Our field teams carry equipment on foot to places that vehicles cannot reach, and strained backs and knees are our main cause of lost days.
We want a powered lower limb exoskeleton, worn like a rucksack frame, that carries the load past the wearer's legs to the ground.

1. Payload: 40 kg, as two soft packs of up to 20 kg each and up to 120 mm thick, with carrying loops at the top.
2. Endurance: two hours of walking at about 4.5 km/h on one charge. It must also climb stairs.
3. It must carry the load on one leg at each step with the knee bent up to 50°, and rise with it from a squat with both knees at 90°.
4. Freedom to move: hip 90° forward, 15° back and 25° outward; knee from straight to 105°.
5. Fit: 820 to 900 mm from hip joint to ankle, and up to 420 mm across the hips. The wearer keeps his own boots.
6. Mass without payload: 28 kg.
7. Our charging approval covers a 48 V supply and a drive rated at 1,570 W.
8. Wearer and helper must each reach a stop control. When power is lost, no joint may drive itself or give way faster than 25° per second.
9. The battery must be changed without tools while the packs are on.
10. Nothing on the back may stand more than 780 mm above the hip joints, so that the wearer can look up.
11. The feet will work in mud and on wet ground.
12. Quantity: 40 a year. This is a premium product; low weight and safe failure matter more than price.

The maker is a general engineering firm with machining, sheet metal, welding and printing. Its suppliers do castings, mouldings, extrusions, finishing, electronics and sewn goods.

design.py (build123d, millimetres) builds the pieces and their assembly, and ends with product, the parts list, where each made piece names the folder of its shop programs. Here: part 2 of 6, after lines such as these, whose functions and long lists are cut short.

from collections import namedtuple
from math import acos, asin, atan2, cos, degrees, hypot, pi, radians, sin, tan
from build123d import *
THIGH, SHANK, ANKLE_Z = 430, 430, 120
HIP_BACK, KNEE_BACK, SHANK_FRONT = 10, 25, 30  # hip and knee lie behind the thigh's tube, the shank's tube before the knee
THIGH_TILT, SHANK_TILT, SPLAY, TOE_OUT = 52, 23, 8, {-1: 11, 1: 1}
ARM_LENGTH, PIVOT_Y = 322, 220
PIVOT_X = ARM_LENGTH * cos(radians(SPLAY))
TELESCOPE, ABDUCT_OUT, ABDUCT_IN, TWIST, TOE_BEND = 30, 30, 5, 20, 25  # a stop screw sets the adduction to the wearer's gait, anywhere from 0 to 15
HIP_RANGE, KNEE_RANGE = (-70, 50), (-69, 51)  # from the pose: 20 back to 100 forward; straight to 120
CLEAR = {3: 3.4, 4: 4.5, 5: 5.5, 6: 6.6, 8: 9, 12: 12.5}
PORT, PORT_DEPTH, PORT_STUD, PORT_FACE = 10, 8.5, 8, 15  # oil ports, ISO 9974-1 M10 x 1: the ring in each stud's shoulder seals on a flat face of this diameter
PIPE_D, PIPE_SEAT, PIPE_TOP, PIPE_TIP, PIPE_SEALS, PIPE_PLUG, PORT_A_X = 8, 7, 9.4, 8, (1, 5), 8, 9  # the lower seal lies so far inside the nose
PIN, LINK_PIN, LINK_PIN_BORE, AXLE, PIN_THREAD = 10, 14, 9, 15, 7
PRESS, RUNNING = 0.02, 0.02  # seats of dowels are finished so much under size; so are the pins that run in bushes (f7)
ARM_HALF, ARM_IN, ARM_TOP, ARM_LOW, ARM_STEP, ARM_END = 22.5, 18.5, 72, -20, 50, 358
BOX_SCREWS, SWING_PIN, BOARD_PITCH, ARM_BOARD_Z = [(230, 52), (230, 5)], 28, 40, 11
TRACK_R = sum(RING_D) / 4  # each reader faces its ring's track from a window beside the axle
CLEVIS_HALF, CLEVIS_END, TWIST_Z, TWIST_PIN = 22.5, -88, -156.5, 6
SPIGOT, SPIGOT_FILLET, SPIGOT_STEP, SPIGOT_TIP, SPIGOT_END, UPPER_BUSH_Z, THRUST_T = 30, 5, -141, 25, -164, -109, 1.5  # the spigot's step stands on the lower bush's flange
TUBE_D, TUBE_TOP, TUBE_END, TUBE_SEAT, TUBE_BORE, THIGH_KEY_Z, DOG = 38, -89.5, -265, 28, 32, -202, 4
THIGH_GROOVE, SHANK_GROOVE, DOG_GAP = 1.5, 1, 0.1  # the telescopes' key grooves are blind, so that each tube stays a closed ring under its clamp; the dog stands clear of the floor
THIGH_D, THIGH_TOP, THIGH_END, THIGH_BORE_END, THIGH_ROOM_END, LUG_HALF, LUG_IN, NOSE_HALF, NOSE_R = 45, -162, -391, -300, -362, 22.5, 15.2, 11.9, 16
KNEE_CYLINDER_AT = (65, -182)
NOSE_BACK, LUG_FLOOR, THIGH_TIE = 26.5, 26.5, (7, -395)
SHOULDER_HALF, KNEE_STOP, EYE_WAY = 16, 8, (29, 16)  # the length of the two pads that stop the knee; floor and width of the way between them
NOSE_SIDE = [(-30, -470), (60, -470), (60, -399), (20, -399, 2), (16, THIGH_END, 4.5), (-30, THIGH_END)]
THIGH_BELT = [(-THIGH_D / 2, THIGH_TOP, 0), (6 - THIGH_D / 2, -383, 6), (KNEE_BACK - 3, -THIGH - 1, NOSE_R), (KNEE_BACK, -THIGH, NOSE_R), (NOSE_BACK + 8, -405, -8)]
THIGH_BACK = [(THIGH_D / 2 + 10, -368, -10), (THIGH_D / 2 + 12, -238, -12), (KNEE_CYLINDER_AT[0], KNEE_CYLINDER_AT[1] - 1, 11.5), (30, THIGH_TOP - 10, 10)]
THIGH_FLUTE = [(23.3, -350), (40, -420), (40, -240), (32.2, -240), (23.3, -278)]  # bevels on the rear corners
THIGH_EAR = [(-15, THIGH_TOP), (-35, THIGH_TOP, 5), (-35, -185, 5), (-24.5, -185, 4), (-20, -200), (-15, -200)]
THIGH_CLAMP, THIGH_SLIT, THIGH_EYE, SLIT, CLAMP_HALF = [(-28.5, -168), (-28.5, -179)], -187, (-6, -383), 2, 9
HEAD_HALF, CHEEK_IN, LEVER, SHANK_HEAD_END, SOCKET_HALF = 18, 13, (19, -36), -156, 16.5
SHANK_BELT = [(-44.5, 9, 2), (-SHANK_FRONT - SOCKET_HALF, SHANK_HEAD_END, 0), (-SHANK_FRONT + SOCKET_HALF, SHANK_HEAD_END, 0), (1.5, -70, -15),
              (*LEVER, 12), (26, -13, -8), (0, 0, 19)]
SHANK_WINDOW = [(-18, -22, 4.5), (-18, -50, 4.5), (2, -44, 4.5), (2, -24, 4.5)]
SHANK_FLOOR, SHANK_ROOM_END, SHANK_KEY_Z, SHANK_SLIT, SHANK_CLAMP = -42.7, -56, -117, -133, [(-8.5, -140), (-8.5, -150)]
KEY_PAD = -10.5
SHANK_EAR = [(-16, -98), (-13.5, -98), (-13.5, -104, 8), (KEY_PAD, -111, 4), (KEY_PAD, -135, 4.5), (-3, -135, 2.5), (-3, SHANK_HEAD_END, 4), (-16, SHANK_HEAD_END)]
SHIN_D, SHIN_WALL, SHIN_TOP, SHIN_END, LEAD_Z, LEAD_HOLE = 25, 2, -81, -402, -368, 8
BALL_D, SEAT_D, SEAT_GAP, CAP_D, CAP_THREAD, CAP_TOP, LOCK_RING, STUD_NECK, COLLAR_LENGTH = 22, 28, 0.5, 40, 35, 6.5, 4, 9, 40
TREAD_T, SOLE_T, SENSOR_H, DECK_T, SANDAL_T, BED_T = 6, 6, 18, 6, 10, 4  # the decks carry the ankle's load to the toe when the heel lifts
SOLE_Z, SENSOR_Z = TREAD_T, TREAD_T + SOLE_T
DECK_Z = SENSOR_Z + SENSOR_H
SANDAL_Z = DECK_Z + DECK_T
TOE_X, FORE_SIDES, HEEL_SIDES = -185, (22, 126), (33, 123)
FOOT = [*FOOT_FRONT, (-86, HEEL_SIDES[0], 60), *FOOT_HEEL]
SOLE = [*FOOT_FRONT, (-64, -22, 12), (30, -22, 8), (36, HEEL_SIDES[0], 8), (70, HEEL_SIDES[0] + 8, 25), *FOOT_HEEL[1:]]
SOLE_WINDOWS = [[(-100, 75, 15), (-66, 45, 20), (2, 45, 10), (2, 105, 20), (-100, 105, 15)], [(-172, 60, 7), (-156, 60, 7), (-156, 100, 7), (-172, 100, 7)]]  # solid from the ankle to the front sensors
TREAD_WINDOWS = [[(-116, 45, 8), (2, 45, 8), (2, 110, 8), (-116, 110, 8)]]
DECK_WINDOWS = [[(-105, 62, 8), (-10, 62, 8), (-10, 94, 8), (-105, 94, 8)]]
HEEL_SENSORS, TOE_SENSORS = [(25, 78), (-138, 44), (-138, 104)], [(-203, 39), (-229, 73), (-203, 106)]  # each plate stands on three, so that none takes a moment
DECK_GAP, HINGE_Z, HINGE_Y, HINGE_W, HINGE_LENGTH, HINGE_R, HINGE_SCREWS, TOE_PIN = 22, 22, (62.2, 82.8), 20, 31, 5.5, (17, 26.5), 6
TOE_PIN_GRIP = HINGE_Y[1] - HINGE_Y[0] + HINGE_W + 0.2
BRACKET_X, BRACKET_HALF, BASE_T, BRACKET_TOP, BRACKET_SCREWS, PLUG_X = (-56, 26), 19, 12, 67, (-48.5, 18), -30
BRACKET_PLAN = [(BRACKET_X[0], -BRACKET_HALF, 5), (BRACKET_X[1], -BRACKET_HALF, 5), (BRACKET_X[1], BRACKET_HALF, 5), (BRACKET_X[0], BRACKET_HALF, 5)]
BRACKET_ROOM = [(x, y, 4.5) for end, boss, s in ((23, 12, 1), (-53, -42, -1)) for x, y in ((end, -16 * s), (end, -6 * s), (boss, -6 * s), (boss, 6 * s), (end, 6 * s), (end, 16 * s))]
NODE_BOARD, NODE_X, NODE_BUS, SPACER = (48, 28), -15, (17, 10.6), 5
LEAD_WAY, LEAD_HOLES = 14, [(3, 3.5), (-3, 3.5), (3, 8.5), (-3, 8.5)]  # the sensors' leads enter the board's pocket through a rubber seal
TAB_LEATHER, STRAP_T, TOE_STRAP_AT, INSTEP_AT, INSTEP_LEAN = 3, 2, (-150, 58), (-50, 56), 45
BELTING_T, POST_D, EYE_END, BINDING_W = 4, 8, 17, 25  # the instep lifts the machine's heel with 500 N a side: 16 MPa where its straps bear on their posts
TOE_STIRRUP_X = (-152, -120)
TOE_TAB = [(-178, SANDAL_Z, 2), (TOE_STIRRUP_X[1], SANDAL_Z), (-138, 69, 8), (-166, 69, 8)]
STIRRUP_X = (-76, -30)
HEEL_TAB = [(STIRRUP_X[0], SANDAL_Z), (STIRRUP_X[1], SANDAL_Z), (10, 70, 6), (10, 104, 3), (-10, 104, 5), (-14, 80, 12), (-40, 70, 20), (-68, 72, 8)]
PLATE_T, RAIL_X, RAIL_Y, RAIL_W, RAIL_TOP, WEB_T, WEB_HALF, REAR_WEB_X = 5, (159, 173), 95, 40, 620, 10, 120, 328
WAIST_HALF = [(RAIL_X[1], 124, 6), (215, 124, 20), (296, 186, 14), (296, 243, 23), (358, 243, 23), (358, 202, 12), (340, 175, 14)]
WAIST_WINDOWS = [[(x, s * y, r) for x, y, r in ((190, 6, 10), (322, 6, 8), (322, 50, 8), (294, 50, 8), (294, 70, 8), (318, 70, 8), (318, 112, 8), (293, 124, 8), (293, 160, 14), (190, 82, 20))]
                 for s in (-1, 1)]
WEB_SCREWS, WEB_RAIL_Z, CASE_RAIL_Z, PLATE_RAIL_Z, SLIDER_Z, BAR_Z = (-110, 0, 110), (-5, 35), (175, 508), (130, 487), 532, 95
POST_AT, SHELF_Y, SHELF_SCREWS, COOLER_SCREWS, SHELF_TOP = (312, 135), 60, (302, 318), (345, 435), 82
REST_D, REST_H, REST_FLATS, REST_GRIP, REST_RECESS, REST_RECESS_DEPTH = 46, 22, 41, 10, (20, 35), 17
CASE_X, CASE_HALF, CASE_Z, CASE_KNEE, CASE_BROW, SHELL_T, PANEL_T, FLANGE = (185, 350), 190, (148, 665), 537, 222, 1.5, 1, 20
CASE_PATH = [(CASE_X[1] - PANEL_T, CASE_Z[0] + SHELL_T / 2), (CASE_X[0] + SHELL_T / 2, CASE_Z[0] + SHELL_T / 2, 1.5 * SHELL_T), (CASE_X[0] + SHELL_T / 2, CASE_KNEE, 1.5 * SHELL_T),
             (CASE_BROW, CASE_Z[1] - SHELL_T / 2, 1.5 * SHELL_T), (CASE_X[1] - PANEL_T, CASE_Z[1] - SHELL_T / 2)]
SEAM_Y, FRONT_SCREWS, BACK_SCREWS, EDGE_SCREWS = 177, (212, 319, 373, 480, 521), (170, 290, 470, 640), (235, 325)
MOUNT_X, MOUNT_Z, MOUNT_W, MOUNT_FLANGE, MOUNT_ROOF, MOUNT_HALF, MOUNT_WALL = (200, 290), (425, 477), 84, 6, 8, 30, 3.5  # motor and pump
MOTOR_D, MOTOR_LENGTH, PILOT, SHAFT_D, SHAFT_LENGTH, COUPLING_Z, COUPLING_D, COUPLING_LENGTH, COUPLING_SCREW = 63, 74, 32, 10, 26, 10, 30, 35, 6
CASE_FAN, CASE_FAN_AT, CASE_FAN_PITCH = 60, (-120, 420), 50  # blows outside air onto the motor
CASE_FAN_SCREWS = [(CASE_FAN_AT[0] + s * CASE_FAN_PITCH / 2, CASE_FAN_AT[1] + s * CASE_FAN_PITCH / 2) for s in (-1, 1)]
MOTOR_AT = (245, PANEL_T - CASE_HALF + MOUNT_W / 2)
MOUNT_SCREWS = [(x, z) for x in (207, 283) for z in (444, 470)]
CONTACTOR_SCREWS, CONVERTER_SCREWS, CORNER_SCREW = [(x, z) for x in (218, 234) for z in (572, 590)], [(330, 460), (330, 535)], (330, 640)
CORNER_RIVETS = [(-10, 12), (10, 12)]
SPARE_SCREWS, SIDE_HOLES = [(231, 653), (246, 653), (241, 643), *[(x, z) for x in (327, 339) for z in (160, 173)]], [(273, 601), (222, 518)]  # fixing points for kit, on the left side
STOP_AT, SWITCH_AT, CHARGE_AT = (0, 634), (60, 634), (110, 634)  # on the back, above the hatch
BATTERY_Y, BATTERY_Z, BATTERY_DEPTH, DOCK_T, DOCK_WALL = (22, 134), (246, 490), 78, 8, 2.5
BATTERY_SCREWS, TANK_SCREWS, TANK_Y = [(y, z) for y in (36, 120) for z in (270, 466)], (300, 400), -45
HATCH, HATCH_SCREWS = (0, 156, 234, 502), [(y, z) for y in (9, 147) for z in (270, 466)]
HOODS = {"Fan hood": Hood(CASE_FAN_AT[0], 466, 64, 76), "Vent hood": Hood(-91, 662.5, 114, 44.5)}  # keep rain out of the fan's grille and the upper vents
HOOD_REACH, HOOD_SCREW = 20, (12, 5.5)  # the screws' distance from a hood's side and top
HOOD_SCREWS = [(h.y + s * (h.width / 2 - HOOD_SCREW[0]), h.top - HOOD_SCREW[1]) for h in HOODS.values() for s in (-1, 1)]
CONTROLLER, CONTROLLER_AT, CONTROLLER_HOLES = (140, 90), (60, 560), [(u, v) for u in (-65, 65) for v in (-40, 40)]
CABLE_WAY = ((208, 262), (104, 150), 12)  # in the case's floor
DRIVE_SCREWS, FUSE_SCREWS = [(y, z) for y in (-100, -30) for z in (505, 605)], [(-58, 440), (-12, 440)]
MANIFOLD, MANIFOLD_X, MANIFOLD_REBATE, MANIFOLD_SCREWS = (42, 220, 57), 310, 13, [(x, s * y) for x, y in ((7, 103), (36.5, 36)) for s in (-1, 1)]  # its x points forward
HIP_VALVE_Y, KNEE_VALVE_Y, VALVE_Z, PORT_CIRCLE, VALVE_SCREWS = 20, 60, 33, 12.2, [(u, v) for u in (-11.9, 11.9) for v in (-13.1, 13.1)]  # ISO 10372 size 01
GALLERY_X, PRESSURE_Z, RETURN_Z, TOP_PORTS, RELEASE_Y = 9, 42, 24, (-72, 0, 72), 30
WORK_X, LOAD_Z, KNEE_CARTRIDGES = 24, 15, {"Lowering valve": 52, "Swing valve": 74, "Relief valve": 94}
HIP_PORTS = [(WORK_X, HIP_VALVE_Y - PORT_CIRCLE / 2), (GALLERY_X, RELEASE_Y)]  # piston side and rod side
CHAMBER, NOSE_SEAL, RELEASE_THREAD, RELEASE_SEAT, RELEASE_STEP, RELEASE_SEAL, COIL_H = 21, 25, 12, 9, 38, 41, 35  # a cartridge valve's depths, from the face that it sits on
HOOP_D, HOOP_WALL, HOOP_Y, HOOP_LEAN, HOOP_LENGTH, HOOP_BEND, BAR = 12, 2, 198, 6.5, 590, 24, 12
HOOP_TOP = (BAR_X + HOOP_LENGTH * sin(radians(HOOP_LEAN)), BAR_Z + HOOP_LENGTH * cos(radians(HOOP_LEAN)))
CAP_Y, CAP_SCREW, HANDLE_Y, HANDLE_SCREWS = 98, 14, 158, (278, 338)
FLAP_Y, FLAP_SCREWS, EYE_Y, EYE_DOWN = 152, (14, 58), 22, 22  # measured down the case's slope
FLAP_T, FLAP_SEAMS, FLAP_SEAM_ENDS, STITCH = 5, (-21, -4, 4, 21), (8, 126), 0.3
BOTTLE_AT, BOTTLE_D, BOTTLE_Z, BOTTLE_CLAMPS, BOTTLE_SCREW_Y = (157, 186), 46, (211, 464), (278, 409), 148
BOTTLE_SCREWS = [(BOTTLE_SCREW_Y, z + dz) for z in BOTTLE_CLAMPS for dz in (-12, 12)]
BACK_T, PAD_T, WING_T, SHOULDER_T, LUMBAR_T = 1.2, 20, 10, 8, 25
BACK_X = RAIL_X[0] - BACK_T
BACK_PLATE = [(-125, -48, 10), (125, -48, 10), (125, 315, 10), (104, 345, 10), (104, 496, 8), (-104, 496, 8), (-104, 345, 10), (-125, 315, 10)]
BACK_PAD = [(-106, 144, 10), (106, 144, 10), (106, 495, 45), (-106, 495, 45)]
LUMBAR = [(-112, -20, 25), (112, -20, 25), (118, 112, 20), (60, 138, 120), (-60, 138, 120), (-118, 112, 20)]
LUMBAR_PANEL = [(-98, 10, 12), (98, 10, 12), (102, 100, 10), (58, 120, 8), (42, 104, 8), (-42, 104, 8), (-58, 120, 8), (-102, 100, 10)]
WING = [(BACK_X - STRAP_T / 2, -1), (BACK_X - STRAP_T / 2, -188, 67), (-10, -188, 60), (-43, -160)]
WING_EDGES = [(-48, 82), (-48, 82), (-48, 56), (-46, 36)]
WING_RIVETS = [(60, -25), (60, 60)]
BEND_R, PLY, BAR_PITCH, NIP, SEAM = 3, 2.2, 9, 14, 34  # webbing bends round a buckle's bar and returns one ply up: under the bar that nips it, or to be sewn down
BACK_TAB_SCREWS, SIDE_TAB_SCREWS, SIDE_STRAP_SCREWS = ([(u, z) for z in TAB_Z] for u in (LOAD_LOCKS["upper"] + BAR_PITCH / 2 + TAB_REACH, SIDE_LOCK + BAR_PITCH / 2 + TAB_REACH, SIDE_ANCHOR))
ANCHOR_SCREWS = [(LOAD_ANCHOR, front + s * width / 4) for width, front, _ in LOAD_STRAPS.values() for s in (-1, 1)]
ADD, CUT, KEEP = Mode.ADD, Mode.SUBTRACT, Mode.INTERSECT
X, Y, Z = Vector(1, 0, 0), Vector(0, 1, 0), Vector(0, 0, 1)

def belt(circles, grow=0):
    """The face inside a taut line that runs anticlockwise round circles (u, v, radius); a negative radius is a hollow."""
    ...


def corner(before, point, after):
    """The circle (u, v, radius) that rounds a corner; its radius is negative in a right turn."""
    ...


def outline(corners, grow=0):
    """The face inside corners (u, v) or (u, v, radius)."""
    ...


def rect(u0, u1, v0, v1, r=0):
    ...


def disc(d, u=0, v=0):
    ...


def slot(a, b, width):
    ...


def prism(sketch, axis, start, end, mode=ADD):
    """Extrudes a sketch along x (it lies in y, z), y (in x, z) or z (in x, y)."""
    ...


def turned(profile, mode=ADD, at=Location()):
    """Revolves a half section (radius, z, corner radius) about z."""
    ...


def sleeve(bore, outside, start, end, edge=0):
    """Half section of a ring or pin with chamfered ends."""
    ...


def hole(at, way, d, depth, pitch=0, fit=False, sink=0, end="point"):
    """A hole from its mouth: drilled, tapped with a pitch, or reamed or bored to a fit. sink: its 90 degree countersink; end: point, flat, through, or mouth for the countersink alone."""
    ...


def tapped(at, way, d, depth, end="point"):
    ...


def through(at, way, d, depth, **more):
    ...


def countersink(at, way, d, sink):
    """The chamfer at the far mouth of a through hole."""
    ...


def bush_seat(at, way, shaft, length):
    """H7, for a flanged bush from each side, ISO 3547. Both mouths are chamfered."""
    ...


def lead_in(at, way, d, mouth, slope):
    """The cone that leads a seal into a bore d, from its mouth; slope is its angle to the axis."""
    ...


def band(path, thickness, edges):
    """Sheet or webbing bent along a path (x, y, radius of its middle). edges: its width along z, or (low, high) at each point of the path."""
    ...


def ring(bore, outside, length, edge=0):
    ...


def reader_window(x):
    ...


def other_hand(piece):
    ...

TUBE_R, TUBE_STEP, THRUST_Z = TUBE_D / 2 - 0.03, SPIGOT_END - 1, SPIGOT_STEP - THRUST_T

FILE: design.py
TUBE_SECTION = [(TUBE_BORE / 2, TUBE_END), (TUBE_R - 0.8, TUBE_END), (TUBE_R, TUBE_END + 0.8), (TUBE_R, TUBE_TOP), (TUBE_BORE / 2 + 1, TUBE_TOP), (TUBE_BORE / 2, TUBE_TOP - 1),
                (TUBE_BORE / 2, UPPER_BUSH_Z), (SPIGOT / 2 + 0.5, UPPER_BUSH_Z), (SPIGOT / 2 + 0.5, THRUST_Z), (TUBE_SEAT / 2 + 0.3, THRUST_Z), (TUBE_SEAT / 2, THRUST_Z - 0.8),
                (TUBE_SEAT / 2, TUBE_STEP), (TUBE_BORE / 2, TUBE_STEP - 2)]


def make_thigh_tube():
    with BuildPart() as tube:
        turned(TUBE_SECTION)
        prism(slot((0, THIGH_KEY_Z - TELESCOPE), (0, THIGH_KEY_Z + TELESCOPE), DOG + 0.1), "x", TUBE_D / 2 - THIGH_GROOVE, TUBE_D, CUT)
        through((TUBE_D / 2, 0, TWIST_Z), -X, TWIST_PIN - PRESS, TUBE_D, fit=True)
    return tube.part


def saw_cut(x, z, top):
    """The slit that a 50 mm saw leaves along a clamp, from top to where the saw's centre stops, at z."""
    return slot((x, z), (x, top), 50)


THIGH_SAW, THIGH_HINGE, SHANK_SAW, SHANK_HINGE = (-41, THIGH_SLIT + 9), 10, (4, SHANK_SLIT - 12), -SHANK_FRONT - 3  # where the slits end
SLIT_RELIEF = 5  # the tube levers on the thigh's clamp at every step, so its cross slit ends in a drilled hole


def knee_stop():
    """The circles at the ends of the face on which the shank head's cheeks land at the full bend. Kneeling on one leg presses it with 7 kN, 150 MPa, and leaves the cylinder unloaded."""
    (*lever, r), (*hollow, h) = SHANK_BELT[4:6]
    angle = degrees(atan2(hollow[1] - lever[1], hollow[0] - lever[0]) - acos((r - h) / span(lever, hollow))) + THIGH_TILT + SHANK_TILT + KNEE_RANGE[1]
    return [(*[a + b for a, b in zip(lever_tip(KNEE_RANGE[1]), turn((r + 0.03 + edge, along), -angle))], edge) for along, edge in ((KNEE_STOP, 2), (0, 4))]


def make_thigh():
    r, (low, high) = THIGH_D / 2, knee_stop()
    with BuildPart() as thigh:
        prism(belt([*THIGH_BELT, low, high, *THIGH_BACK]), "y", -r, r)
        prism(belt([(0, 0, r), (90, -r, 0), (90, r, 0)]), "z", -470, THIGH_TOP, KEEP)
        for s in (-1, 1):
            prism(outline([(s * SHOULDER_HALF, -470), (s * SHOULDER_HALF, THIGH_END, 6), (s * 30, THIGH_END + 22), (s * 30, -470)]), "x", -30, 60, CUT)
            prism(outline(NOSE_SIDE), "y", s * NOSE_HALF, s * r, CUT)
            extrude(Rot(0, 0, s * 45) * (Plane.XZ * outline(THIGH_FLUTE)), 30, both=True, mode=CUT)
        prism(rect(LUG_FLOOR, 90, -260, 0), "y", -LUG_IN, LUG_IN, CUT)
        slit(rect(EYE_WAY[0], 60, THIGH_END - 12, THIGH_END + 20), "y", 0, EYE_WAY[1])
        prism(outline(THIGH_EAR), "y", -CLAMP_HALF, CLAMP_HALF)
        through((THIGH_EYE[0], r, THIGH_EYE[1]), -Y, 11, THIGH_D)
        through((THIGH_TIE[0], NOSE_HALF, THIGH_TIE[1]), -Y, 3, 2 * NOSE_HALF)
        hole((0, 0, THIGH_TOP), -Z, TUBE_D, THIGH_TOP - THIGH_BORE_END, fit=True, sink=TUBE_D + 1, end="flat")
        hole((0, 0, THIGH_BORE_END), -Z, TUBE_D - 1, THIGH_BORE_END - THIGH_ROOM_END, end="flat")
        bush_seat((KNEE_BACK, NOSE_HALF, -THIGH), -Y, AXLE, 2 * NOSE_HALF)
        through((KNEE_CYLINDER_AT[0], LUG_HALF, KNEE_CYLINDER_AT[1]), -Y, PIN, 2 * LUG_HALF, fit=True, sink=PIN + 0.6)
        tapped((LUG_FLOOR, 0, THIGH_KEY_Z), -X, 6, 9, "through")
        clamp_holes(THIGH_CLAMP)
        slit(saw_cut(*THIGH_SAW, 0), "y", 0)
        slit(rect(-60, THIGH_HINGE, -40, 40), "z", THIGH_SLIT)
        for s in (-1, 1):
            through((THIGH_HINGE, s * r, THIGH_SLIT), -s * Y, SLIT_RELIEF, r / 2)
    return thigh.part


def clamp_holes(places):
    """For a telescope's two clamp screws, which are tightened to 1.5 N m."""
    for x, z in places:
        tapped((x, -CLAMP_HALF, z), Y, 4, 2 * CLAMP_HALF, "through")
        hole((x, -CLAMP_HALF, z), Y, CLEAR[4], CLAMP_HALF, end="flat")


def slit(sketch, axis, at, width=SLIT):
    prism(sketch, axis, at - width / 2, at + width / 2, CUT)


def seam(line):
    """A line of stitching, engraved."""
    add(line, mode=CUT)


# ---- Shank
def make_shank_head():
    front = -SHANK_FRONT - SOCKET_HALF
    with BuildPart() as head:
        prism(belt(SHANK_BELT), "y", -HEAD_HALF, HEAD_HALF)
        prism(outline([(front, -HEAD_HALF, 4), (60, -HEAD_HALF), (60, HEAD_HALF), (front, HEAD_HALF, 4)]), "z", SHANK_HEAD_END, 30, KEEP)
        prism(outline(SHANK_EAR), "y", -CLAMP_HALF, CLAMP_HALF)
        prism(rect(-CHEEK_IN, CHEEK_IN, SHANK_ROOM_END, 60, 8.5), "x", SHANK_FLOOR, 60, CUT)  # the fork's corners take the end mill's radius
        prism(outline(SHANK_WINDOW), "y", -HEAD_HALF, HEAD_HALF, CUT)
        prism(reader_window(-TRACK_R), "y", CHEEK_IN - 1, HEAD_HALF, CUT)  # in the right cheek of either leg
        through((0, HEAD_HALF, 0), -Y, AXLE, 2 * HEAD_HALF, fit=True, sink=AXLE + 0.6)
        through((LEVER[0], HEAD_HALF, LEVER[1]), -Y, PIN, 2 * HEAD_HALF, fit=True, sink=PIN + 0.6)
        hole((-SHANK_FRONT, 0, SHANK_HEAD_END), Z, SHIN_D + 0.1, SHANK_ROOM_END - SHANK_HEAD_END + 8, fit=True, sink=SHIN_D + 1, end="flat")
        tapped((KEY_PAD, 0, SHANK_KEY_Z), -X, 6, 9, "through")
        clamp_holes(SHANK_CLAMP)
        slit(saw_cut(*SHANK_SAW, -200), "y", 0)
        slit(rect(SHANK_HINGE, 30, -40, 40), "z", SHANK_SLIT)
    return head.part


def make_shank_tube():
    with BuildPart() as tube:
        turned(sleeve(SHIN_D - 2 * SHIN_WALL, SHIN_D, SHIN_END, SHIN_TOP))
        prism(slot((0, SHANK_KEY_Z - TELESCOPE), (0, SHANK_KEY_Z + TELESCOPE), DOG + 0.1), "x", SHIN_D / 2 - SHANK_GROOVE, SHIN_D, CUT)
        through((-SHIN_D / 2, 0, LEAD_Z), X, LEAD_HOLE, 4)
    return tube.part


def make_cable_collar():
    """On the right leg its boss leads the foot's cable down; on the left it sits under the shank head, and the cable runs free."""
    with BuildPart() as collar:
        prism(rect(-16, 16, -16, 16, 11), "z", -COLLAR_LENGTH, 0)
        prism(rect(-28, -10, -8, 8, 5), "z", -28, 0)
        prism(disc(SHIN_D + 0.4), "z", -COLLAR_LENGTH, 0, CUT)
        prism(outline([(-11, -2), (-24.5, -2, 8), (-24.5, -29), (-17.5, -29), (-16, -22), (-11, -16)]), "y", -3.5, 3.5, CUT)
    return collar.part


def make_ankle_socket():
    """About the ball's centre."""
    top, spigot = SHANK + SHIN_END, SHIN_D / 2 - SHIN_WALL - 0.15
    with BuildPart() as socket:
        turned([(SEAT_D / 2, -3), (16.7, -3), (CAP_THREAD / 2, -2.2), (CAP_THREAD / 2, CAP_TOP + LOCK_RING + 1), (16.6, CAP_TOP + LOCK_RING + 2), (13.5, top), (spigot, top), (spigot, top + 25),
                (spigot - 1, top + 26), (0, top + 26), (0, 14), (SEAT_D / 2, 14)])
    return socket.part


def make_ball_cup():
    with BuildPart() as cup:
        turned([(0, 0), (SEAT_D / 2 - 0.03, 0), (SEAT_D / 2 - 0.03, 13.5), (SEAT_D / 2 - 0.5, 14), (0, 14)])
        Sphere(BALL_D / 2 + 0.03, mode=CUT)
        through((0, 0, 14), -Z, 8, 6)
    return cup.part


def make_ball_ring():
    """It stops short of the cup, so that the screwed cap takes up all play and sets a light drag on the ball."""
    with BuildPart() as seat:
        turned(sleeve(0, SEAT_D - 0.06, -5, -SEAT_GAP))
        Sphere(BALL_D / 2, mode=CUT)
    return seat.part


def make_socket_cap():
    with BuildPart() as cap:
        turned([(12, -5), (12, -8), (17, -14), (18, -14), (CAP_D / 2, -9), (CAP_D / 2, CAP_TOP - 0.5), (CAP_D / 2 - 0.5, CAP_TOP), (CAP_THREAD / 2, CAP_TOP), (CAP_THREAD / 2, -3), (17.8, -3), (17.8, -5)])
    return cap.part


def make_lock_ring():
    """Knurled; jammed down on the socket's cap, it keeps the drag as set."""
    return ring(CAP_THREAD, CAP_D, LOCK_RING, 0.5)


STUD_FOOT, STUD_FLATS, FLATS_H = BRACKET_TOP - ANKLE_Z, 14, 16
FLATS_Z = STUD_FOOT + 1.5 + FLATS_H / 2


def make_ball_stud():
    foot = STUD_FOOT
    with BuildPart() as stud:
        Sphere(BALL_D / 2)
        Box(BALL_D, BALL_D, BALL_D - 2, mode=KEEP)
        turned([(0, 0), (STUD_NECK / 2, 0), (STUD_NECK / 2, -25), (8.5, foot + 9), (8.5, foot), (3.9, foot), (3.9, foot - 3), (5, foot - 3), (5, foot - 13), (4, foot - 14), (0, foot - 14)])
        for s in (-1, 1):
            slit(rect(-10, 10, s * STUD_FLATS / 2, s * 10), "z", FLATS_Z, FLATS_H)
    return stud.part


# ---- Foot. The flat pieces are turned over for the right foot
def foot_layer(shape, grow, thickness, start=-300, end=100, windows=()):
    with BuildPart() as layer:
        prism(outline(shape, grow), "z", 0, thickness)
        prism(rect(start, end, -50, 150), "z", 0, thickness, KEEP)
        for window in windows:
            prism(outline(window), "z", 0, thickness, CUT)
    return layer.part


def make_heel_tread():
    return foot_layer(SOLE, 2, TREAD_T, start=TOE_X + 0.5, windows=TREAD_WINDOWS)  # open under the arch, where mud falls through


def make_toe_tread():
    return foot_layer(SOLE, 2, TREAD_T, end=TOE_X - 0.5)


def make_sole_plate():
    with BuildPart() as plate:
        add(foot_layer(SOLE, -2, SOLE_T, start=TOE_X + 2, windows=SOLE_WINDOWS))
        for x, y in [*HEEL_SENSORS, *[(x, 0) for x in BRACKET_SCREWS]]:
            tapped((x, y, SOLE_T), -Z, 5, SOLE_T, "through")
        for s in (-1, 1):
            tapped((NODE_X + s * BOARD_PITCH / 2, 0, SOLE_T), -Z, 3, SOLE_T, "through")
    return plate.part


def make_toe_plate():
    with BuildPart() as plate:
        add(foot_layer(SOLE, -2, SOLE_T, end=TOE_X - 2))
        for x, y in TOE_SENSORS:
            tapped((x, y, SOLE_T), -Z, 5, SOLE_T, "through")
    return plate.part


def deck(sensors, side, **trim):
    with BuildPart() as plate:
        add(foot_layer(FOOT, -6, DECK_T, **trim))
        for x, y in sensors:
            through((x, y, DECK_T), -Z, CLEAR[5], DECK_T)
        for x in HINGE_SCREWS:
            for y in HINGE_Y:
                through((TOE_X + side * x, y, DECK_T), -Z, CLEAR[4], DECK_T)
    return plate.part


def make_heel_deck():
    return deck(HEEL_SENSORS, 1, start=TOE_X + DECK_GAP / 2, windows=DECK_WINDOWS)


def make_toe_deck():
    return deck(TOE_SENSORS, -1, end=TOE_X - DECK_GAP / 2)


def make_toe_hinge():
    """One leaf, about the pin; its mate is the same, turned round. Their lower lips meet when the sole is flat and their upper lips at the full bend.
    Its foot stands 0.3 above the plate below, and lands there before a force sensor is overloaded"""
    low, seat, top, lean, r = SENSOR_Z + 0.3 - HINGE_Z, DECK_Z - HINGE_Z, SANDAL_Z - HINGE_Z, TOE_BEND / 2, 2.1
    root = ((HINGE_R + r + 0.01) ** 2 - r**2) ** 0.5
    corners = [(0, low), (8, low), (14, 0, 4.2), (HINGE_LENGTH, 0), (HINGE_LENGTH, seat), (8.5, seat, r), (8.5, top), (top * tan(radians(lean)), top)]
    circles = [(*corners[0], 0), *[corner(*corners[k - 1:k + 2]) for k in range(1, len(corners) - 1)], (*corners[-1], 0)]
    with BuildPart() as leaf:
        prism(belt([*circles, (*turn((-r, root), lean), -r), (0, 0, HINGE_R), (-r, -root, -r)]), "y", -HINGE_W / 2, HINGE_W / 2)
        prism(disc(2 * (HINGE_R + r)), "y", -HINGE_W / 2, 0.1, CUT)
        through((0, HINGE_W / 2, 0), -Y, TOE_PIN + 0.02, HINGE_W / 2, fit=True, sink=TOE_PIN + 0.6)
        for x in HINGE_SCREWS:
            tapped((x, 0, seat), -Z, 4, seat + 0.5, "through")
    return leaf.part


def make_toe_pin():
    """With the groove of an E-clip, DIN 6799 5"""
    r, z = (TOE_PIN - RUNNING) / 2, TOE_PIN_GRIP
    return solid_of([(0, -1.5), (4, -1.5), (4.5, -1), (4.5, 0), (r, 0), (r, z), (2.5, z), (2.5, z + 0.8), (r, z + 0.8), (r, z + 2.5), (r - 0.5, z + 3), (0, z + 3)])


def sandal(heads, side, **trim):
    with BuildPart() as sole:
        add(foot_layer(FOOT, 0, SANDAL_T, **trim))
        for x, y in heads:
            prism(disc(13, x, y), "z", 0, SANDAL_T, CUT)  # room for the screws' heads
        for y in HINGE_Y:
            prism(slot(*[(TOE_X + side * x, y) for x in HINGE_SCREWS], 10), "z", 0, SANDAL_T, CUT)
    return sole.part


def make_sandal_sole():
    return sandal(HEEL_SENSORS, 1, start=TOE_X + 5.5)


def make_sandal_toe():
    return sandal(TOE_SENSORS, -1, end=TOE_X - 5.5)


def make_footbed():
    return foot_layer(FOOT, -2, BED_T)


def make_bracket_base():
    """One of its two layers."""
    t = BASE_T / 2
    with BuildPart() as base:
        prism(outline(BRACKET_PLAN), "z", 0, t)
        prism(outline(BRACKET_ROOM), "z", 0, t, CUT)
        prism(rect(NODE_X - LEAD_WAY / 2, NODE_X + LEAD_WAY / 2, 0, 30), "z", 0, t, CUT)
        for x in BRACKET_SCREWS:
            through((x, 0, t), -Z, CLEAR[5], t)
    return base.part


def make_ankle_bracket():
    low = SENSOR_Z + BASE_T
    with BuildPart() as bracket:
        prism(outline(BRACKET_PLAN), "z", low, BRACKET_TOP)
        prism(outline(BRACKET_ROOM), "z", low, BRACKET_TOP - 15, CUT)
        prism(rect(-42, -14, -16, 16, 6.5), "z", low, BRACKET_TOP - 7, CUT)
        tapped((0, 0, BRACKET_TOP), -Z, 10, 15, "through")
        hole((PLUG_X, 0, BRACKET_TOP), -Z, 8, 7, pitch=1, end="through")  # M8 x 1 sensor socket
        for x in BRACKET_SCREWS:
            through((x, 0, BRACKET_TOP), -Z, CLEAR[5], BRACKET_TOP - low)
    return bracket.part


def flat(sketch, thickness, holes=()):
    with BuildPart() as piece:
        prism(sketch, "z", 0, thickness)
        for d, u, v in holes:
            prism(disc(d, u, v), "z", 0, thickness, CUT)
    return piece.part


def stirrup(sides, ends, tab, at, t, d, sensors=()):
    """About the foot's centre line. It passes under the deck, so that its strap lifts the metal and not the foam."""
    y, low = (sides[1] - sides[0] + t) / 2, DECK_Z - t / 2
    with BuildPart() as sling:
        add(Plane.YZ.location * band([(-y, SANDAL_Z), (-y, low, 1.5 * t), (y, low, 1.5 * t), (y, SANDAL_Z)], t, [ends] * 4))
        for s in (-1, 1):
            prism(outline(tab), "y", s * y - t / 2, s * y + t / 2)
        prism(disc(d, *at), "y", -y - t, y + t, CUT)
        for u, v in sensors:
            prism(disc(16, u, v - sum(sides) / 2), "z", DECK_Z - t, DECK_Z, CUT)
    return sling.part


def make_toe_stirrup():
    return stirrup(FORE_SIDES, TOE_STIRRUP_X, TOE_TAB, TOE_STRAP_AT, TAB_LEATHER, 4, HEEL_SENSORS[1:])


def make_heel_stirrup():
    return stirrup(HEEL_SIDES, STIRRUP_X, HEEL_TAB, INSTEP_AT, BELTING_T, POST_D + 0.2)


ARCH_R, RATCHET_BASE, LADDER_W = 34, 1, 19
Binding = namedtuple("Binding", "half rise t hole end")  # half: to the stirrup's outside; end: from the hole to the strap's end
TOE_BINDING = Binding((FORE_SIDES[1] - FORE_SIDES[0]) / 2 + TAB_LEATHER, 42, STRAP_T, 4, 13)
INSTEP_BINDING = Binding((HEEL_SIDES[1] - HEEL_SIDES[0]) / 2 + BELTING_T, 76, BELTING_T, POST_D + 0.2, EYE_END)


def strap_eye(b, top):
    return slot((BINDING_W / 2 - b.end, 0), (top + BINDING_W, 0), BINDING_W) & rect(-b.end - 1, top, -BINDING_W, BINDING_W) - disc(b.hole)

def binding(b):
    """The half of a binding that carries the ratchet, about the line through its two pivots; +x is the wearer's side."""
    half = b.half + b.t / 2
    with BuildPart() as strap:
        add(band([(half, b.hole), (half, b.rise, ARCH_R), (ARCH_R - half - 2, b.rise)], b.t, BINDING_W))
        prism(strap_eye(b, b.hole), "x", b.half, b.half + b.t)
    return strap.part


def ladder_strap(b):
    """The bought, toothed half, with a moulded eye. It runs through the ratchet with 55 mm to spare, and pulls right out of it."""
    half, lift = b.half + STRAP_T / 2, (b.t + STRAP_T) / 2 + RATCHET_BASE
    bend, top = half - ARCH_R + (ARCH_R + lift) * tan(radians(25)), b.rise + lift
    with BuildPart() as strap:
        add(band([(-half, b.hole), (-half, top, ARCH_R), (bend, top, ARCH_R + lift), (bend + 24 * cos(radians(50)), top - 24 * sin(radians(50)))], STRAP_T, LADDER_W))
        prism(strap_eye(b, 2 * b.hole), "x", -b.half - b.t, -b.half)
        for x in range(-15, 15, 3):  # the teeth run its whole length
            prism(Pos(x, top + STRAP_T / 2) * outline([(0, 0), (0, -0.8), (2.5, 0)]), "z", -7, 7, CUT)
    return strap.part


def make_toe_strap():
    return binding(TOE_BINDING)


def make_instep_strap():
    return binding(INSTEP_BINDING)


def webbing(path, thickness, edges):
    with BuildPart() as strap:
        add(band(path, thickness, edges))
    return strap.part


def make_heel_strap():
    outer, inner = HEEL_SIDES[0] + 1.5, HEEL_SIDES[1] - 1.5
    return webbing([(-62, outer), (44, outer, 40), (44, inner, 40), (-10, inner)], 3, 24)


def board(size, holes):
    return flat(rect(-size[0] / 2, size[0] / 2, -size[1] / 2, size[1] / 2, 3), 1.6, [(3.2, u, v) for u, v in holes])


NODE_HOLES = [(-BOARD_PITCH / 2, 0), (BOARD_PITCH / 2, 0)]


def make_sensor_board():
    return board(NODE_BOARD, NODE_HOLES)


# ---- Waist and back frame
def swing_pin(angle, s):
    return PIVOT_X + SWING_PIN * cos(radians(angle)), s * (PIVOT_Y - SWING_PIN * sin(radians(angle)))


def make_waist_plate():
    with BuildPart() as plate:
        prism(outline([*WAIST_HALF, *[(x, -y, r) for x, y, r in WAIST_HALF[::-1]]]), "z", 0, PLATE_T)
        for window in WAIST_WINDOWS:
            prism(outline(window), "z", 0, PLATE_T, CUT)
        for s in (-1, 1):
            prism(disc(CLEAR[12], PIVOT_X, s * PIVOT_Y), "z", 0, PLATE_T, CUT)
            arc = Edge.make_three_point_arc(*[swing_pin(k * SPLAY, s) for k in range(3)])
            prism(Face(Wire([arc]).offset_2d(3.1)), "z", 0, PLATE_T, CUT)  # limits the hip width
            for x, y in [POST_AT, *[(x, SHELF_Y) for x in SHELF_SCREWS]]:
                prism(disc(CLEAR[5], x, s * y), "z", 0, PLATE_T, CUT)
        for x in (RAIL_X[1], REAR_WEB_X):
            for y in WEB_SCREWS:
                through((x + WEB_T / 2, y, PLATE_T), -Z, CLEAR[5], PLATE_T)
    return plate.part


def make_waist_web():
    with BuildPart() as web:
        prism(rect(-WEB_HALF, WEB_HALF, ARM_LOW, ARM_STEP), "x", 0, WEB_T)
        for s in (-1, 1):
            prism(rect(s * 7, s * 84, ARM_LOW + 8, ARM_STEP - 8, 8), "x", 0, WEB_T, CUT)
            for z in WEB_RAIL_Z:
                tapped((WEB_T, s * RAIL_Y, z), -X, 6, WEB_T, "through")
        for y in WEB_SCREWS:
            tapped((WEB_T / 2, y, ARM_STEP), -Z, 5, 13)
            tapped((WEB_T / 2, y, ARM_LOW), Z, 5, 13)
    return web.part


def make_rest_foot():
    """The nut of the hip arm's pivot bolt; the machine sits on the two."""
    with BuildPart() as foot:
        turned(sleeve(0, REST_D, 0, REST_H, 1))
        turned(sleeve(*REST_RECESS, 0, REST_RECESS_DEPTH), CUT)
        tapped((0, 0, REST_H), -Z, 12, REST_H, "through")
        for s in (-1, 1):
            slit(rect(-REST_D / 2, REST_D / 2, s * REST_FLATS / 2, s * REST_D), "z", 0, 2 * REST_GRIP)  # spanner flats
    return foot.part


RAIL_DEPTH = RAIL_X[1] - RAIL_X[0]
RAIL_SECTION = [(0, -RAIL_W / 2), (RAIL_DEPTH, -RAIL_W / 2), (RAIL_DEPTH, RAIL_W / 2), (0, RAIL_W / 2),
                *[p for y in (15, 9, -9, -15) for p in ((0, y + 1), (0.8, y), (0, y - 1))]]
RAIL_ROOMS = [*[[(2, s * 7.5), (4.5, s * 5), (RAIL_DEPTH - 1.5, s * 5), (RAIL_DEPTH - 1.5, s * 18.5), (2, s * 18.5)] for s in (-1, 1)],
              [(7, -3.5), (RAIL_DEPTH - 1.5, -3.5), (RAIL_DEPTH - 1.5, 3.5), (7, 3.5)]]
RAIL_LOW = ARM_LOW - PLATE_T


def make_back_rail():
    with BuildPart() as rail:
        prism(outline(RAIL_SECTION), "z", RAIL_LOW, RAIL_TOP)
        for room in RAIL_ROOMS:
            prism(outline(room), "z", RAIL_LOW, RAIL_TOP, CUT)
        for z in (*WEB_RAIL_Z, BAR_Z, *CASE_RAIL_Z):
            through((0, 0, z), X, CLEAR[6], RAIL_DEPTH, sink=13.5)
        for z in (*PLATE_RAIL_Z, SLIDER_Z):
            tapped((0, 0, z), X, 4, RAIL_DEPTH, "through")
    return rail.part


def make_rail_spacer():
    return ring(CLEAR[6], 24, CASE_X[0] - RAIL_X[1], 0.4)


def make_strap_slider():
    with BuildPart() as slider:
        prism(rect(-9, 6, -23, 23, 3), "z", -15, 15)
        prism(rect(0, 10, -RAIL_W / 2 - 0.3, RAIL_W / 2 + 0.3), "z", -15, 15, CUT)
        through((-9, 0, 0), X, CLEAR[4], 9)
    return slider.part


def make_case_post():
    length = CASE_Z[0] - ARM_STEP - PLATE_T
    with BuildPart() as post:
        turned(sleeve(0, 14, 0, length, 0.5))
        tapped((0, 0, 0), Z, 5, 13)
        tapped((0, 0, length), -Z, 5, 12)
    return post.part


def make_shelf_arm():
    low = ARM_STEP + PLATE_T
    with BuildPart() as arm:
        prism(outline([(294, low), (338, low), (356, SHELF_TOP - 14, 10), (444, SHELF_TOP - 8, 3), (444, SHELF_TOP), (294, SHELF_TOP, 4)]), "y", -6, 6)
        for x in SHELF_SCREWS:
            tapped((x, 0, low), Z, 5, 13)
        for x in COOLER_SCREWS:
            through((x, 0, SHELF_TOP), -Z, CLEAR[5], SHELF_TOP - low)
            hole((x, 0, low), Z, 10, SHELF_TOP - low - 6, end="flat")
    return arm.part


BAR_HALF = HOOP_Y - 9


def make_cross_bar():
    with BuildPart() as bar:
        prism(rect(-BAR / 2, BAR / 2, -BAR / 2, BAR / 2), "y", -BAR_HALF, BAR_HALF)
        for s in (-1, 1):
            tapped((-BAR / 2, s * RAIL_Y, 0), X, 6, BAR, "through")
            tapped((0, s * BAR_HALF, 0), -s * Y, 5, 14)
    return bar.part


def make_hoop_socket():
    with BuildPart() as socket:
        prism(rect(-9, 9, -9, 9, 4), "z", -12, 12)
        through((0, 0, 12), -Z, HOOP_D + 0.3, 24)
        through((0, 9, 0), -Y, CLEAR[5], 18)
    return socket.part


HOOP_TAIL = 12


def make_load_hoop():
    with BuildPart() as hoop:
        with BuildLine() as path:
            FilletPolyline((0, -HOOP_Y, -HOOP_TAIL), (0, -HOOP_Y, HOOP_LENGTH), (0, HOOP_Y, HOOP_LENGTH), (0, HOOP_Y, -HOOP_TAIL), radius=HOOP_BEND)
        with BuildSketch(Plane((0, -HOOP_Y, -HOOP_TAIL))):
            Circle(HOOP_D / 2)
            Circle(HOOP_D / 2 - HOOP_WALL, mode=CUT)
        sweep(path=path.line)
        prism(disc(CLEAR[5]), "y", -HOOP_Y - 10, HOOP_Y + 10, CUT)
    return hoop.part


HOOP_RISE, CAP_STEM = HOOP_TOP[1] - CASE_Z[1], (-21, 21, -15, 15, 9)


def make_hoop_saddle():
    """Stands on the lid and carries the hoop."""
    with BuildPart() as saddle:
        prism(rect(*CAP_STEM), "z", 0, HOOP_RISE)
        prism(disc(HOOP_D, 0, HOOP_RISE), "y", -20, 20, CUT)
        for s in (-1, 1):
            through((s * CAP_SCREW, 0, 0), Z, 4, HOOP_RISE)
    return saddle.part


def make_top_cap():
    """Holds the hoop down in its saddle."""
    with BuildPart() as cap:
        prism(rect(-31, 31, -31, 31, 16), "z", 25, 39)
        fillet(cap.faces().sort_by(Axis.Z)[-1].edges(), 6)
        fillet(cap.faces().sort_by(Axis.Z)[0].edges(), 3)
        prism(rect(-26, 26, -26, 26, 11), "z", 25, 35.5, CUT)
        prism(rect(*CAP_STEM), "z", HOOP_RISE, 36)
        prism(disc(HOOP_D + 0.4, 0, HOOP_RISE), "y", -20, 20, CUT)
        for s in (-1, 1):
            hole((s * CAP_SCREW, 0, HOOP_RISE), Z, 2.7, 17, end="flat")
    return cap.part


# ---- Case
SLOPE = Vector(CASE_PATH[2][0] - CASE_PATH[3][0], 0, CASE_PATH[2][1] - CASE_PATH[3][1]).normalized()
SLOPE_OUT = Y.cross(SLOPE)


def on_slope(y, down):
    """A point on the outside of the case's sloping front."""
    return Vector(CASE_PATH[3][0], y, CASE_PATH[3][1]) + SLOPE * down + SLOPE_OUT * (SHELL_T / 2)


def cable_way(grow=0):
    (x0, x1), (y0, y1), r = CABLE_WAY
    return rect(x0 - grow, x1 + grow, (y0 - y1) / 2 - grow, (y1 - y0) / 2 + grow, r + grow)


def make_case_front():
    half = CASE_HALF - 3
    with BuildPart() as shell:
        add(Rot(90, 0, 0) * band(CASE_PATH, SHELL_T, 2 * half))
        front = lambda d, y, z: prism(disc(d, y, z), "x", CASE_X[0], CASE_X[0] + SHELL_T, CUT)
        floor = lambda sketch: prism(sketch, "z", CASE_Z[0], CASE_Z[0] + SHELL_T, CUT)
        lid = lambda sketch: prism(sketch, "z", CASE_Z[1] - SHELL_T, CASE_Z[1], CUT)
        for s in (-1, 1):
            for z in FRONT_SCREWS:
                front(CLEAR[4], s * SEAM_Y, z)
            for d, z in zip((8.75, CLEAR[6]), CASE_RAIL_Z):
                front(d, s * RAIL_Y, z)
            for x in EDGE_SCREWS:
                floor(disc(CLEAR[4], x, s * SEAM_Y))
                lid(disc(CLEAR[4], x, s * SEAM_Y))
            floor(disc(CLEAR[5], POST_AT[0], s * POST_AT[1]))
            floor(Pos(0, s * sum(CABLE_WAY[1]) / 2) * cable_way())
            floor(slot(*[(MANIFOLD_X - WORK_X, s * end(KNEE_CARTRIDGES.values())) for end in (min, max)], 22))  # for the manifold's valves and ports
            for x, y in HIP_PORTS:
                floor(disc(19, MANIFOLD_X - x, s * y))
            for x in HANDLE_SCREWS:
                lid(disc(5.4, x, s * (HANDLE_Y - 4)))
            for x in (-CAP_SCREW, CAP_SCREW):
                lid(disc(3.8, HOOP_TOP[0] + x, s * CAP_Y))
            for down in FLAP_SCREWS:
                for y in (-12, 12):
                    through(on_slope(s * FLAP_Y + y, down + 8), -SLOPE_OUT, 4, SHELL_T)
            through(on_slope(s * EYE_Y, EYE_DOWN), -SLOPE_OUT, 8.75, SHELL_T)
        for z in TANK_SCREWS:
            front(CLEAR[5], TANK_Y, z)
        for y, z in [*BATTERY_SCREWS, *BOTTLE_SCREWS, *ANCHOR_SCREWS]:
            front(5.4, y, z)
        for x, y in MANIFOLD_SCREWS:
            floor(disc(CLEAR[5], MANIFOLD_X - x, y))
    return shell.part


def flange(a, b, inset):
    """A flange of the left side panel, folded inward on the line a to b (x, z); its outside lies inset from that line."""
    a, b = Vector(a[0], 0, a[1]), Vector(b[0], 0, b[1])
    along = (b - a).normalized()
    inward = Y.cross(along)
    path = [(inset + 8, PANEL_T / 2), (inset + PANEL_T / 2, PANEL_T / 2, 1.5 * PANEL_T), (inset + PANEL_T / 2, FLANGE)]
    add(Plane(a - Y * CASE_HALF, x_dir=inward, z_dir=along).location * band(path, PANEL_T, [(9, (b - a).length - 9)] * 3))


def case_side(holes):
    edge = [(CASE_PATH[0][0], CASE_PATH[0][1]), *[p[:2] for p in CASE_PATH[1:]]]
    with BuildPart() as side:
        prism(outline([(x, z, 6) for x, z in edge], -4), "y", -CASE_HALF, -CASE_HALF + PANEL_T)
        for k, (a, b) in enumerate(zip(edge, edge[1:] + edge[:1])):
            if k != 2:
                flange(a, b, SHELL_T / 2 if k < 4 else 0)
        for z in FRONT_SCREWS:
            through((CASE_X[0] + SHELL_T, -SEAM_Y, z), X, 5.4, PANEL_T)
        for z in BACK_SCREWS:
            through((CASE_X[1] - PANEL_T, -SEAM_Y, z), -X, 5.4, PANEL_T)
        for x in EDGE_SCREWS:
            through((x, -SEAM_Y, CASE_Z[0] + SHELL_T), Z, 5.4, PANEL_T)
            through((x, -SEAM_Y, CASE_Z[1] - SHELL_T), -Z, 5.4, PANEL_T)
        for d, x, z in [*holes, (5.4, *CORNER_SCREW), *[(3, CORNER_SCREW[0] + u, CORNER_SCREW[1] + v) for u, v in CORNER_RIVETS]]:
            through((x, -CASE_HALF, z), Y, d, PANEL_T)
    return side.part


def make_left_case_side():
    return case_side([*[(CLEAR[5], *p) for p in MOUNT_SCREWS], *[(CLEAR[4], *p) for p in CONTACTOR_SCREWS + CONVERTER_SCREWS + SIDE_HOLES], *[(5.4, *p) for p in SPARE_SCREWS]])


def make_right_case_side():
    return other_hand(case_side([(5.4, *p) for p in SIDE_TAB_SCREWS + SIDE_STRAP_SCREWS]))


def battery_outline(grow=0):
    return outline([(y, z, 6) for y, z in zip(BATTERY_Y + BATTERY_Y[::-1], sorted(2 * BATTERY_Z))], grow)


def make_case_back():
    holes = [*[(CLEAR[4], s * SEAM_Y, z) for s in (-1, 1) for z in BACK_SCREWS], *[(CLEAR[4], *p) for p in DRIVE_SCREWS + FUSE_SCREWS + CASE_FAN_SCREWS], *[(5.4, *p) for p in HATCH_SCREWS + BACK_TAB_SCREWS + HOOD_SCREWS],
             *[(4.2, CONTROLLER_AT[0] + u, CONTROLLER_AT[1] + v) for u, v in CONTROLLER_HOLES],
             (22.3, *STOP_AT), (12.2, *SWITCH_AT), (16.2, *CHARGE_AT)]  # IEC 60947-5-1 22 mm cut-out, M12 bush, GX16
    with BuildPart() as back:
        add(flat(rect(3 - CASE_HALF, CASE_HALF - 3, *CASE_Z, 3), PANEL_T, holes))
        prism(battery_outline(4), "z", 0, PANEL_T, CUT)
        for z, end in ((160, 141), (624, -41)):
            for y in range(-140, end, 14):
                prism(slot((y, z), (y, z + 20), 6), "z", 0, PANEL_T, CUT)  # vents
        for y in range(-21, 22, 7):
            half = ((CASE_FAN / 2 - 4) ** 2 - y**2) ** 0.5
            prism(Pos(*CASE_FAN_AT) * slot((y, -half), (y, half), 5), "z", 0, PANEL_T, CUT)  # the fan's grille
    return back.part


def make_battery_hatch():
    """Four thumb screws free it, and the battery draws straight out"""
    return flat(rect(*HATCH, 8), PANEL_T, [(5, *p) for p in HATCH_SCREWS])


def rain_hood(h):
    """From the top of its flange, which lies on the case's back. Air passes at its sides and below."""
    t = PANEL_T
    with BuildPart() as hood:
        add(Rot(90, 0, 0) * band([(t / 2, 0), (t / 2, -12.5, 1.5 * t), (HOOD_REACH, -17, 1.5 * t), (HOOD_REACH, -h.height)], t, h.width))
        for s in (-1, 1):
            through((t, s * (h.width / 2 - HOOD_SCREW[0]), -HOOD_SCREW[1]), -X, CLEAR[4], t)
    return hood.part


def make_fan_hood():
    return rain_hood(HOODS["Fan hood"])


def make_vent_hood():
    return rain_hood(HOODS["Vent hood"])


def make_corner_plate():
    return flat(outline([(-15, 17, 3), (-15, -4, 10), (0, -20, 7), (15, -4, 10), (15, 17, 3)]), 1.5, [(CLEAR[4], 0, 0), *[(3, *p) for p in CORNER_RIVETS]])


def make_lid_flap():
    with BuildPart() as flap:
        add(flat(rect(-26, 26, 2, 132, 9), FLAP_T, [(4, y, down + 8) for y in (-12, 12) for down in FLAP_SCREWS]))
        for y in FLAP_SEAMS:
            seam(Solid.extrude(Pos(0, 0, FLAP_T) * rect(y - STITCH / 2, y + STITCH / 2, *FLAP_SEAM_ENDS), -Z * STITCH))
    return flap.part


def make_bottle_clamp():
    """About the accumulator; its foot lies on the case."""
    foot, screw = CASE_X[0] - BOTTLE_AT[0], BOTTLE_SCREW_Y - BOTTLE_AT[1]
    with BuildPart() as clamp:
        prism(disc(BOTTLE_D + 5), "z", -23, 23)
        prism(rect(foot - 5, foot, screw - 7, -16, 2), "z", -23, 23)
        prism(rect(10, foot - 2.5, -22, -8), "z", -23, 23)
        prism(disc(BOTTLE_D + 0.4), "z", -23, 23, CUT)
        for z in (-12, 12):
            through((foot - 5, screw, z), X, CLEAR[4], 5)
    return clamp.part


# ---- Power unit
MOTOR_SCREWS = [(22 * cos(radians(a)), 22 * sin(radians(a))) for a in range(45, 360, 90)]  # face of a 63 mm outrunner: four M4 on PCD 44
PUMP_SCREWS = [(u * 23.5, v * 23.5) for u in (-1, 1) for v in (-1, 1)]


def make_pump_mount():
    """A cage about the shafts; the motor hangs below and the pump stands on top. Two ribs reach the case's side."""
    h, w, d, a = MOUNT_Z[1] - MOUNT_Z[0], (MOUNT_X[1] - MOUNT_X[0]) / 2 - 2, MOUNT_W / 2, MOUNT_HALF
    half = [(a - 1, -a, 6.5), (33, -d), (w, -d), (w, -28.5, 3), (a, -24, 6.5), (a, a, 3)]
    with BuildPart() as mount:
        prism(outline([*half, *[(-x, *rest) for x, *rest in half[::-1]]]), "z", 0, h)
        prism(rect(MOUNT_WALL - a, a - MOUNT_WALL, MOUNT_FLANGE, h - MOUNT_ROOF, 6.5), "y", -d, d, CUT)
        through((0, 0, h), -Z, PILOT, h, fit=True, sink=PILOT + 1)
        countersink((0, 0, 0), Z, PILOT, PILOT + 1)
        for x, y in MOTOR_SCREWS:
            through((x, y, 0), Z, CLEAR[4], MOUNT_FLANGE)
            through((x, y, h), -Z, 8, MOUNT_ROOF)  # for the screw and its key
        for x, y in PUMP_SCREWS:
            tapped((x, y, h), -Z, 5, MOUNT_ROOF + 5, "through")
        for x, z in MOUNT_SCREWS:
            tapped((x - MOTOR_AT[0], -d, z - MOUNT_Z[0]), Y, 5, 10)
    return mount.part


def port(at, way):
    hole(at, way, PORT, PORT_DEPTH + 1.5, pitch=1)


def valve_seat(at, way, d, depth, end="point"):
    """The O-ring on a cartridge valve's nose seals here, and parts the drilling before it from the one beyond."""
    hole(at, way, d, depth, fit=True, end=end)
    lead_in(at, way, d, d + 0.8, 30)


def cavity(at, way):
    """For a two-way cartridge valve."""
    port(at, way)
    hole(at, way, PORT - 1.2, CHAMBER, end="flat")
    valve_seat(Vector(at) + way * CHAMBER, way, PIPE_SEAT, VALVE_Z - CHAMBER)


def make_manifold():
    w, length, h = MANIFOLD
    end, step, (lowering, *_) = length / 2, KNEE_VALVE_Y + 21, KNEE_CARTRIDGES.values()
    with BuildPart() as block:
        prism(outline([(x, s * y, r) for s in (-1, 1) for x, y, r in [(0, end, 0), (WORK_X + 8, end, 0), (WORK_X + 8, step, 6.5), (w, step, 2)][::-s]]), "z", 0, h)
        prism(rect(2 * GALLERY_X, w, -end, end), "z", h - 4, h, CUT)
        prism(rect(2 * GALLERY_X, WORK_X + 6, -end, end), "z", h - MANIFOLD_REBATE, h, CUT)
        for y, half in ((-68, 29), (0, 21), (68, 29)):
            prism(rect(-10, WORK_X - 8.5, y - half, y + half, 6.5), "z", 0, MANIFOLD_REBATE, CUT)
        for y, half in ((-82, 40), (0, 30), (82, 40)):
            prism(rect(WORK_X + 8, w + 10, y - half, y + half, 6.5), "z", 0, MANIFOLD_REBATE, CUT)
        for y, d in ((-36, 11.5), (0, 10), (36, 11.5)):
            through((WORK_X, y, 0), Z, d, h - MANIFOLD_REBATE)
        for s in (-1, 1):
            prism(rect(0, w, s * step, s * end), "z", h - 7, h, CUT)
            prism(rect(2 * GALLERY_X, w, s * (step - 4), s * end), "z", h - MANIFOLD_REBATE, h, CUT)
            for z in (PRESSURE_Z, RETURN_Z):
                port((GALLERY_X, s * end, z), -s * Y)
                hole((GALLERY_X, s * end, z), -s * Y, 8.4 - 0.4 * s, end + 1)  # a gallery is drilled from both ends, in two sizes
            for y in (HIP_VALVE_Y, KNEE_VALVE_Y):
                for k in (-1, 1):
                    hole((w, s * y, VALVE_Z + k * PORT_CIRCLE / 2), -X, 3.5, w - GALLERY_X)
                hole((w, s * (y - PORT_CIRCLE / 2), VALVE_Z), -X, 3.5, w - WORK_X)
                for u, v in VALVE_SCREWS:
                    tapped((w, s * y + u, VALVE_Z + v), -X, 4, 8)
            # Hip: the servo valve feeds the piston side; the rod side's only way to either gallery is the release valve
            for x, y in HIP_PORTS:
                port((x, s * y, 0), Z)
            hole((WORK_X, s * HIP_PORTS[0][1], 0), Z, 4, VALVE_Z + 2.5)
            top = Vector(GALLERY_X, s * RELEASE_Y, h)
            hole(top, -Z, RELEASE_THREAD, PORT_DEPTH + 1.5, pitch=1.5)
            hole(top, -Z, RELEASE_THREAD - 1.7, CHAMBER, end="flat")
            valve_seat(top - Z * CHAMBER, -Z, RELEASE_SEAT, RELEASE_STEP - CHAMBER, "flat")
            valve_seat(top - Z * RELEASE_STEP, -Z, PIPE_SEAT, 6, "through")
            # Knee: from the piston side's drilling, the lowering valve leads to the servo valve, and the swing and relief valves to the rod side's drilling
            hole((w, s * (KNEE_VALVE_Y + PORT_CIRCLE / 2), VALVE_Z), -X, 3.5, w - WORK_X)
            for z, y in ((LOAD_Z, lowering), (VALVE_Z, KNEE_VALVE_Y + 5)):
                port((WORK_X, s * end, z), -s * Y)
                hole((WORK_X, s * end, z), -s * Y, 6, end - y)
            for y in KNEE_CARTRIDGES.values():
                cavity((WORK_X, s * y, 0), Z)
        cavity((GALLERY_X, TOP_PORTS[0], h), -Z)
        for y in TOP_PORTS[1:]:
            port((GALLERY_X, y, h), -Z)
            hole((GALLERY_X, y, h), -Z, 6, h - PRESSURE_Z)
        for x, y in MANIFOLD_SCREWS:
            tapped((x, y, 0), Z, 5, 10)
    return block.part


def make_controller_board():
    return board(CONTROLLER, CONTROLLER_HOLES)


# ---- Harness
def beside(path, gap):
    """The path that runs gap to the left of this one."""
    points = [Vector(*p[:2]) for p in path]
    lefts = [Z.cross((b - a).normalized()) for a, b in zip(points, points[1:])]
    out = []
    for p, given, a, b in zip(points, path, lefts[:1] + lefts, lefts + lefts[-1:]):
        q = p + (a + b) * (gap / (1 + a.dot(b)))
        out.append((q.X, q.Y, given[2] - gap * (1 if a.cross(b).Z > 0 else -1)) if len(given) > 2 else (q.X, q.Y))
    return out


def between(a, b, distance):
    p = Vector(*a[:2]) + (Vector(*b[:2]) - Vector(*a[:2])).normalized() * distance
    return p.X, p.Y


def make_back_plate():
    with BuildPart() as plate:
        add(flat(outline(BACK_PLATE), BACK_T, [*[(CLEAR[4], s * RAIL_Y, z) for s in (-1, 1) for z in PLATE_RAIL_Z], *[(4, s * y, z) for s in (-1, 1) for y, z in WING_RIVETS]]))
        for half, low, high in ((46, -26, 118), (80, 146, 306), (80, 324, 478)):
            prism(rect(-half, half, low, high, 25), "z", 0, BACK_T, CUT)
    return plate.part


def cushion(shape, thickness, edge):
    with BuildPart() as pad:
        prism(outline(shape), "z", 0, thickness)
        fillet(pad.faces().sort_by(Axis.Z)[-1].edges(), edge)
    return pad.part


def make_back_pad():
    with BuildPart() as pad:
        add(cushion(BACK_PAD, PAD_T, 6))
        prism(slot((0, 200), (0, 440), 40), "z", PAD_T - 8, PAD_T, CUT)
        for s in (-1, 1):
            prism(slot((s * 42, 440), (s * 78, 405), 10), "z", PAD_T - 3, PAD_T, CUT)
    return pad.part


def make_lumbar_pad():
    with BuildPart() as pad:
        add(cushion(LUMBAR, LUMBAR_T - 3, 8))
        prism(outline(LUMBAR_PANEL), "z", LUMBAR_T - 4, LUMBAR_T)
    return pad.part


def make_left_belt_wing():
    with BuildPart() as wing:
        add(band(WING, STRAP_T, WING_EDGES))
        for y, z in WING_RIVETS:
            prism(disc(4, -y, z), "x", BACK_X - STRAP_T, BACK_X, CUT)
    return wing.part


WING_FACE = beside(WING, -WING_T - STRAP_T / 2)


def make_left_wing_pad():
    with BuildPart() as pad:
        add(band(beside(WING_FACE, WING_T / 2), WING_T, WING_EDGES))
        seam(band(WING_FACE, 2 * STITCH, STITCH))
    return pad.part


def make_right_wing_pad():
    return other_hand(make_left_wing_pad())


def make_right_belt_wing():
    return other_hand(make_left_belt_wing())


def doubled(bar, way, tail, side=1):
    """The end of a path that runs along way to a buckle's bar, round it, and back on itself, on its right or (side -1) its left."""
    way = Vector(*way).normalized()
    turn_back = [(BEND_R, 0, BEND_R), (BEND_R, 2 * BEND_R, BEND_R), (-4, 2 * BEND_R, BEND_R), (-9, PLY, BEND_R), (-tail, PLY)]
    return [(*tuple(Vector(*bar) + way * u + way.cross(Z) * (side * w))[:2], *r) for u, w, *r in turn_back]


def about(middles, width):
    return [(z - width / 2, z + width / 2) for z in middles]
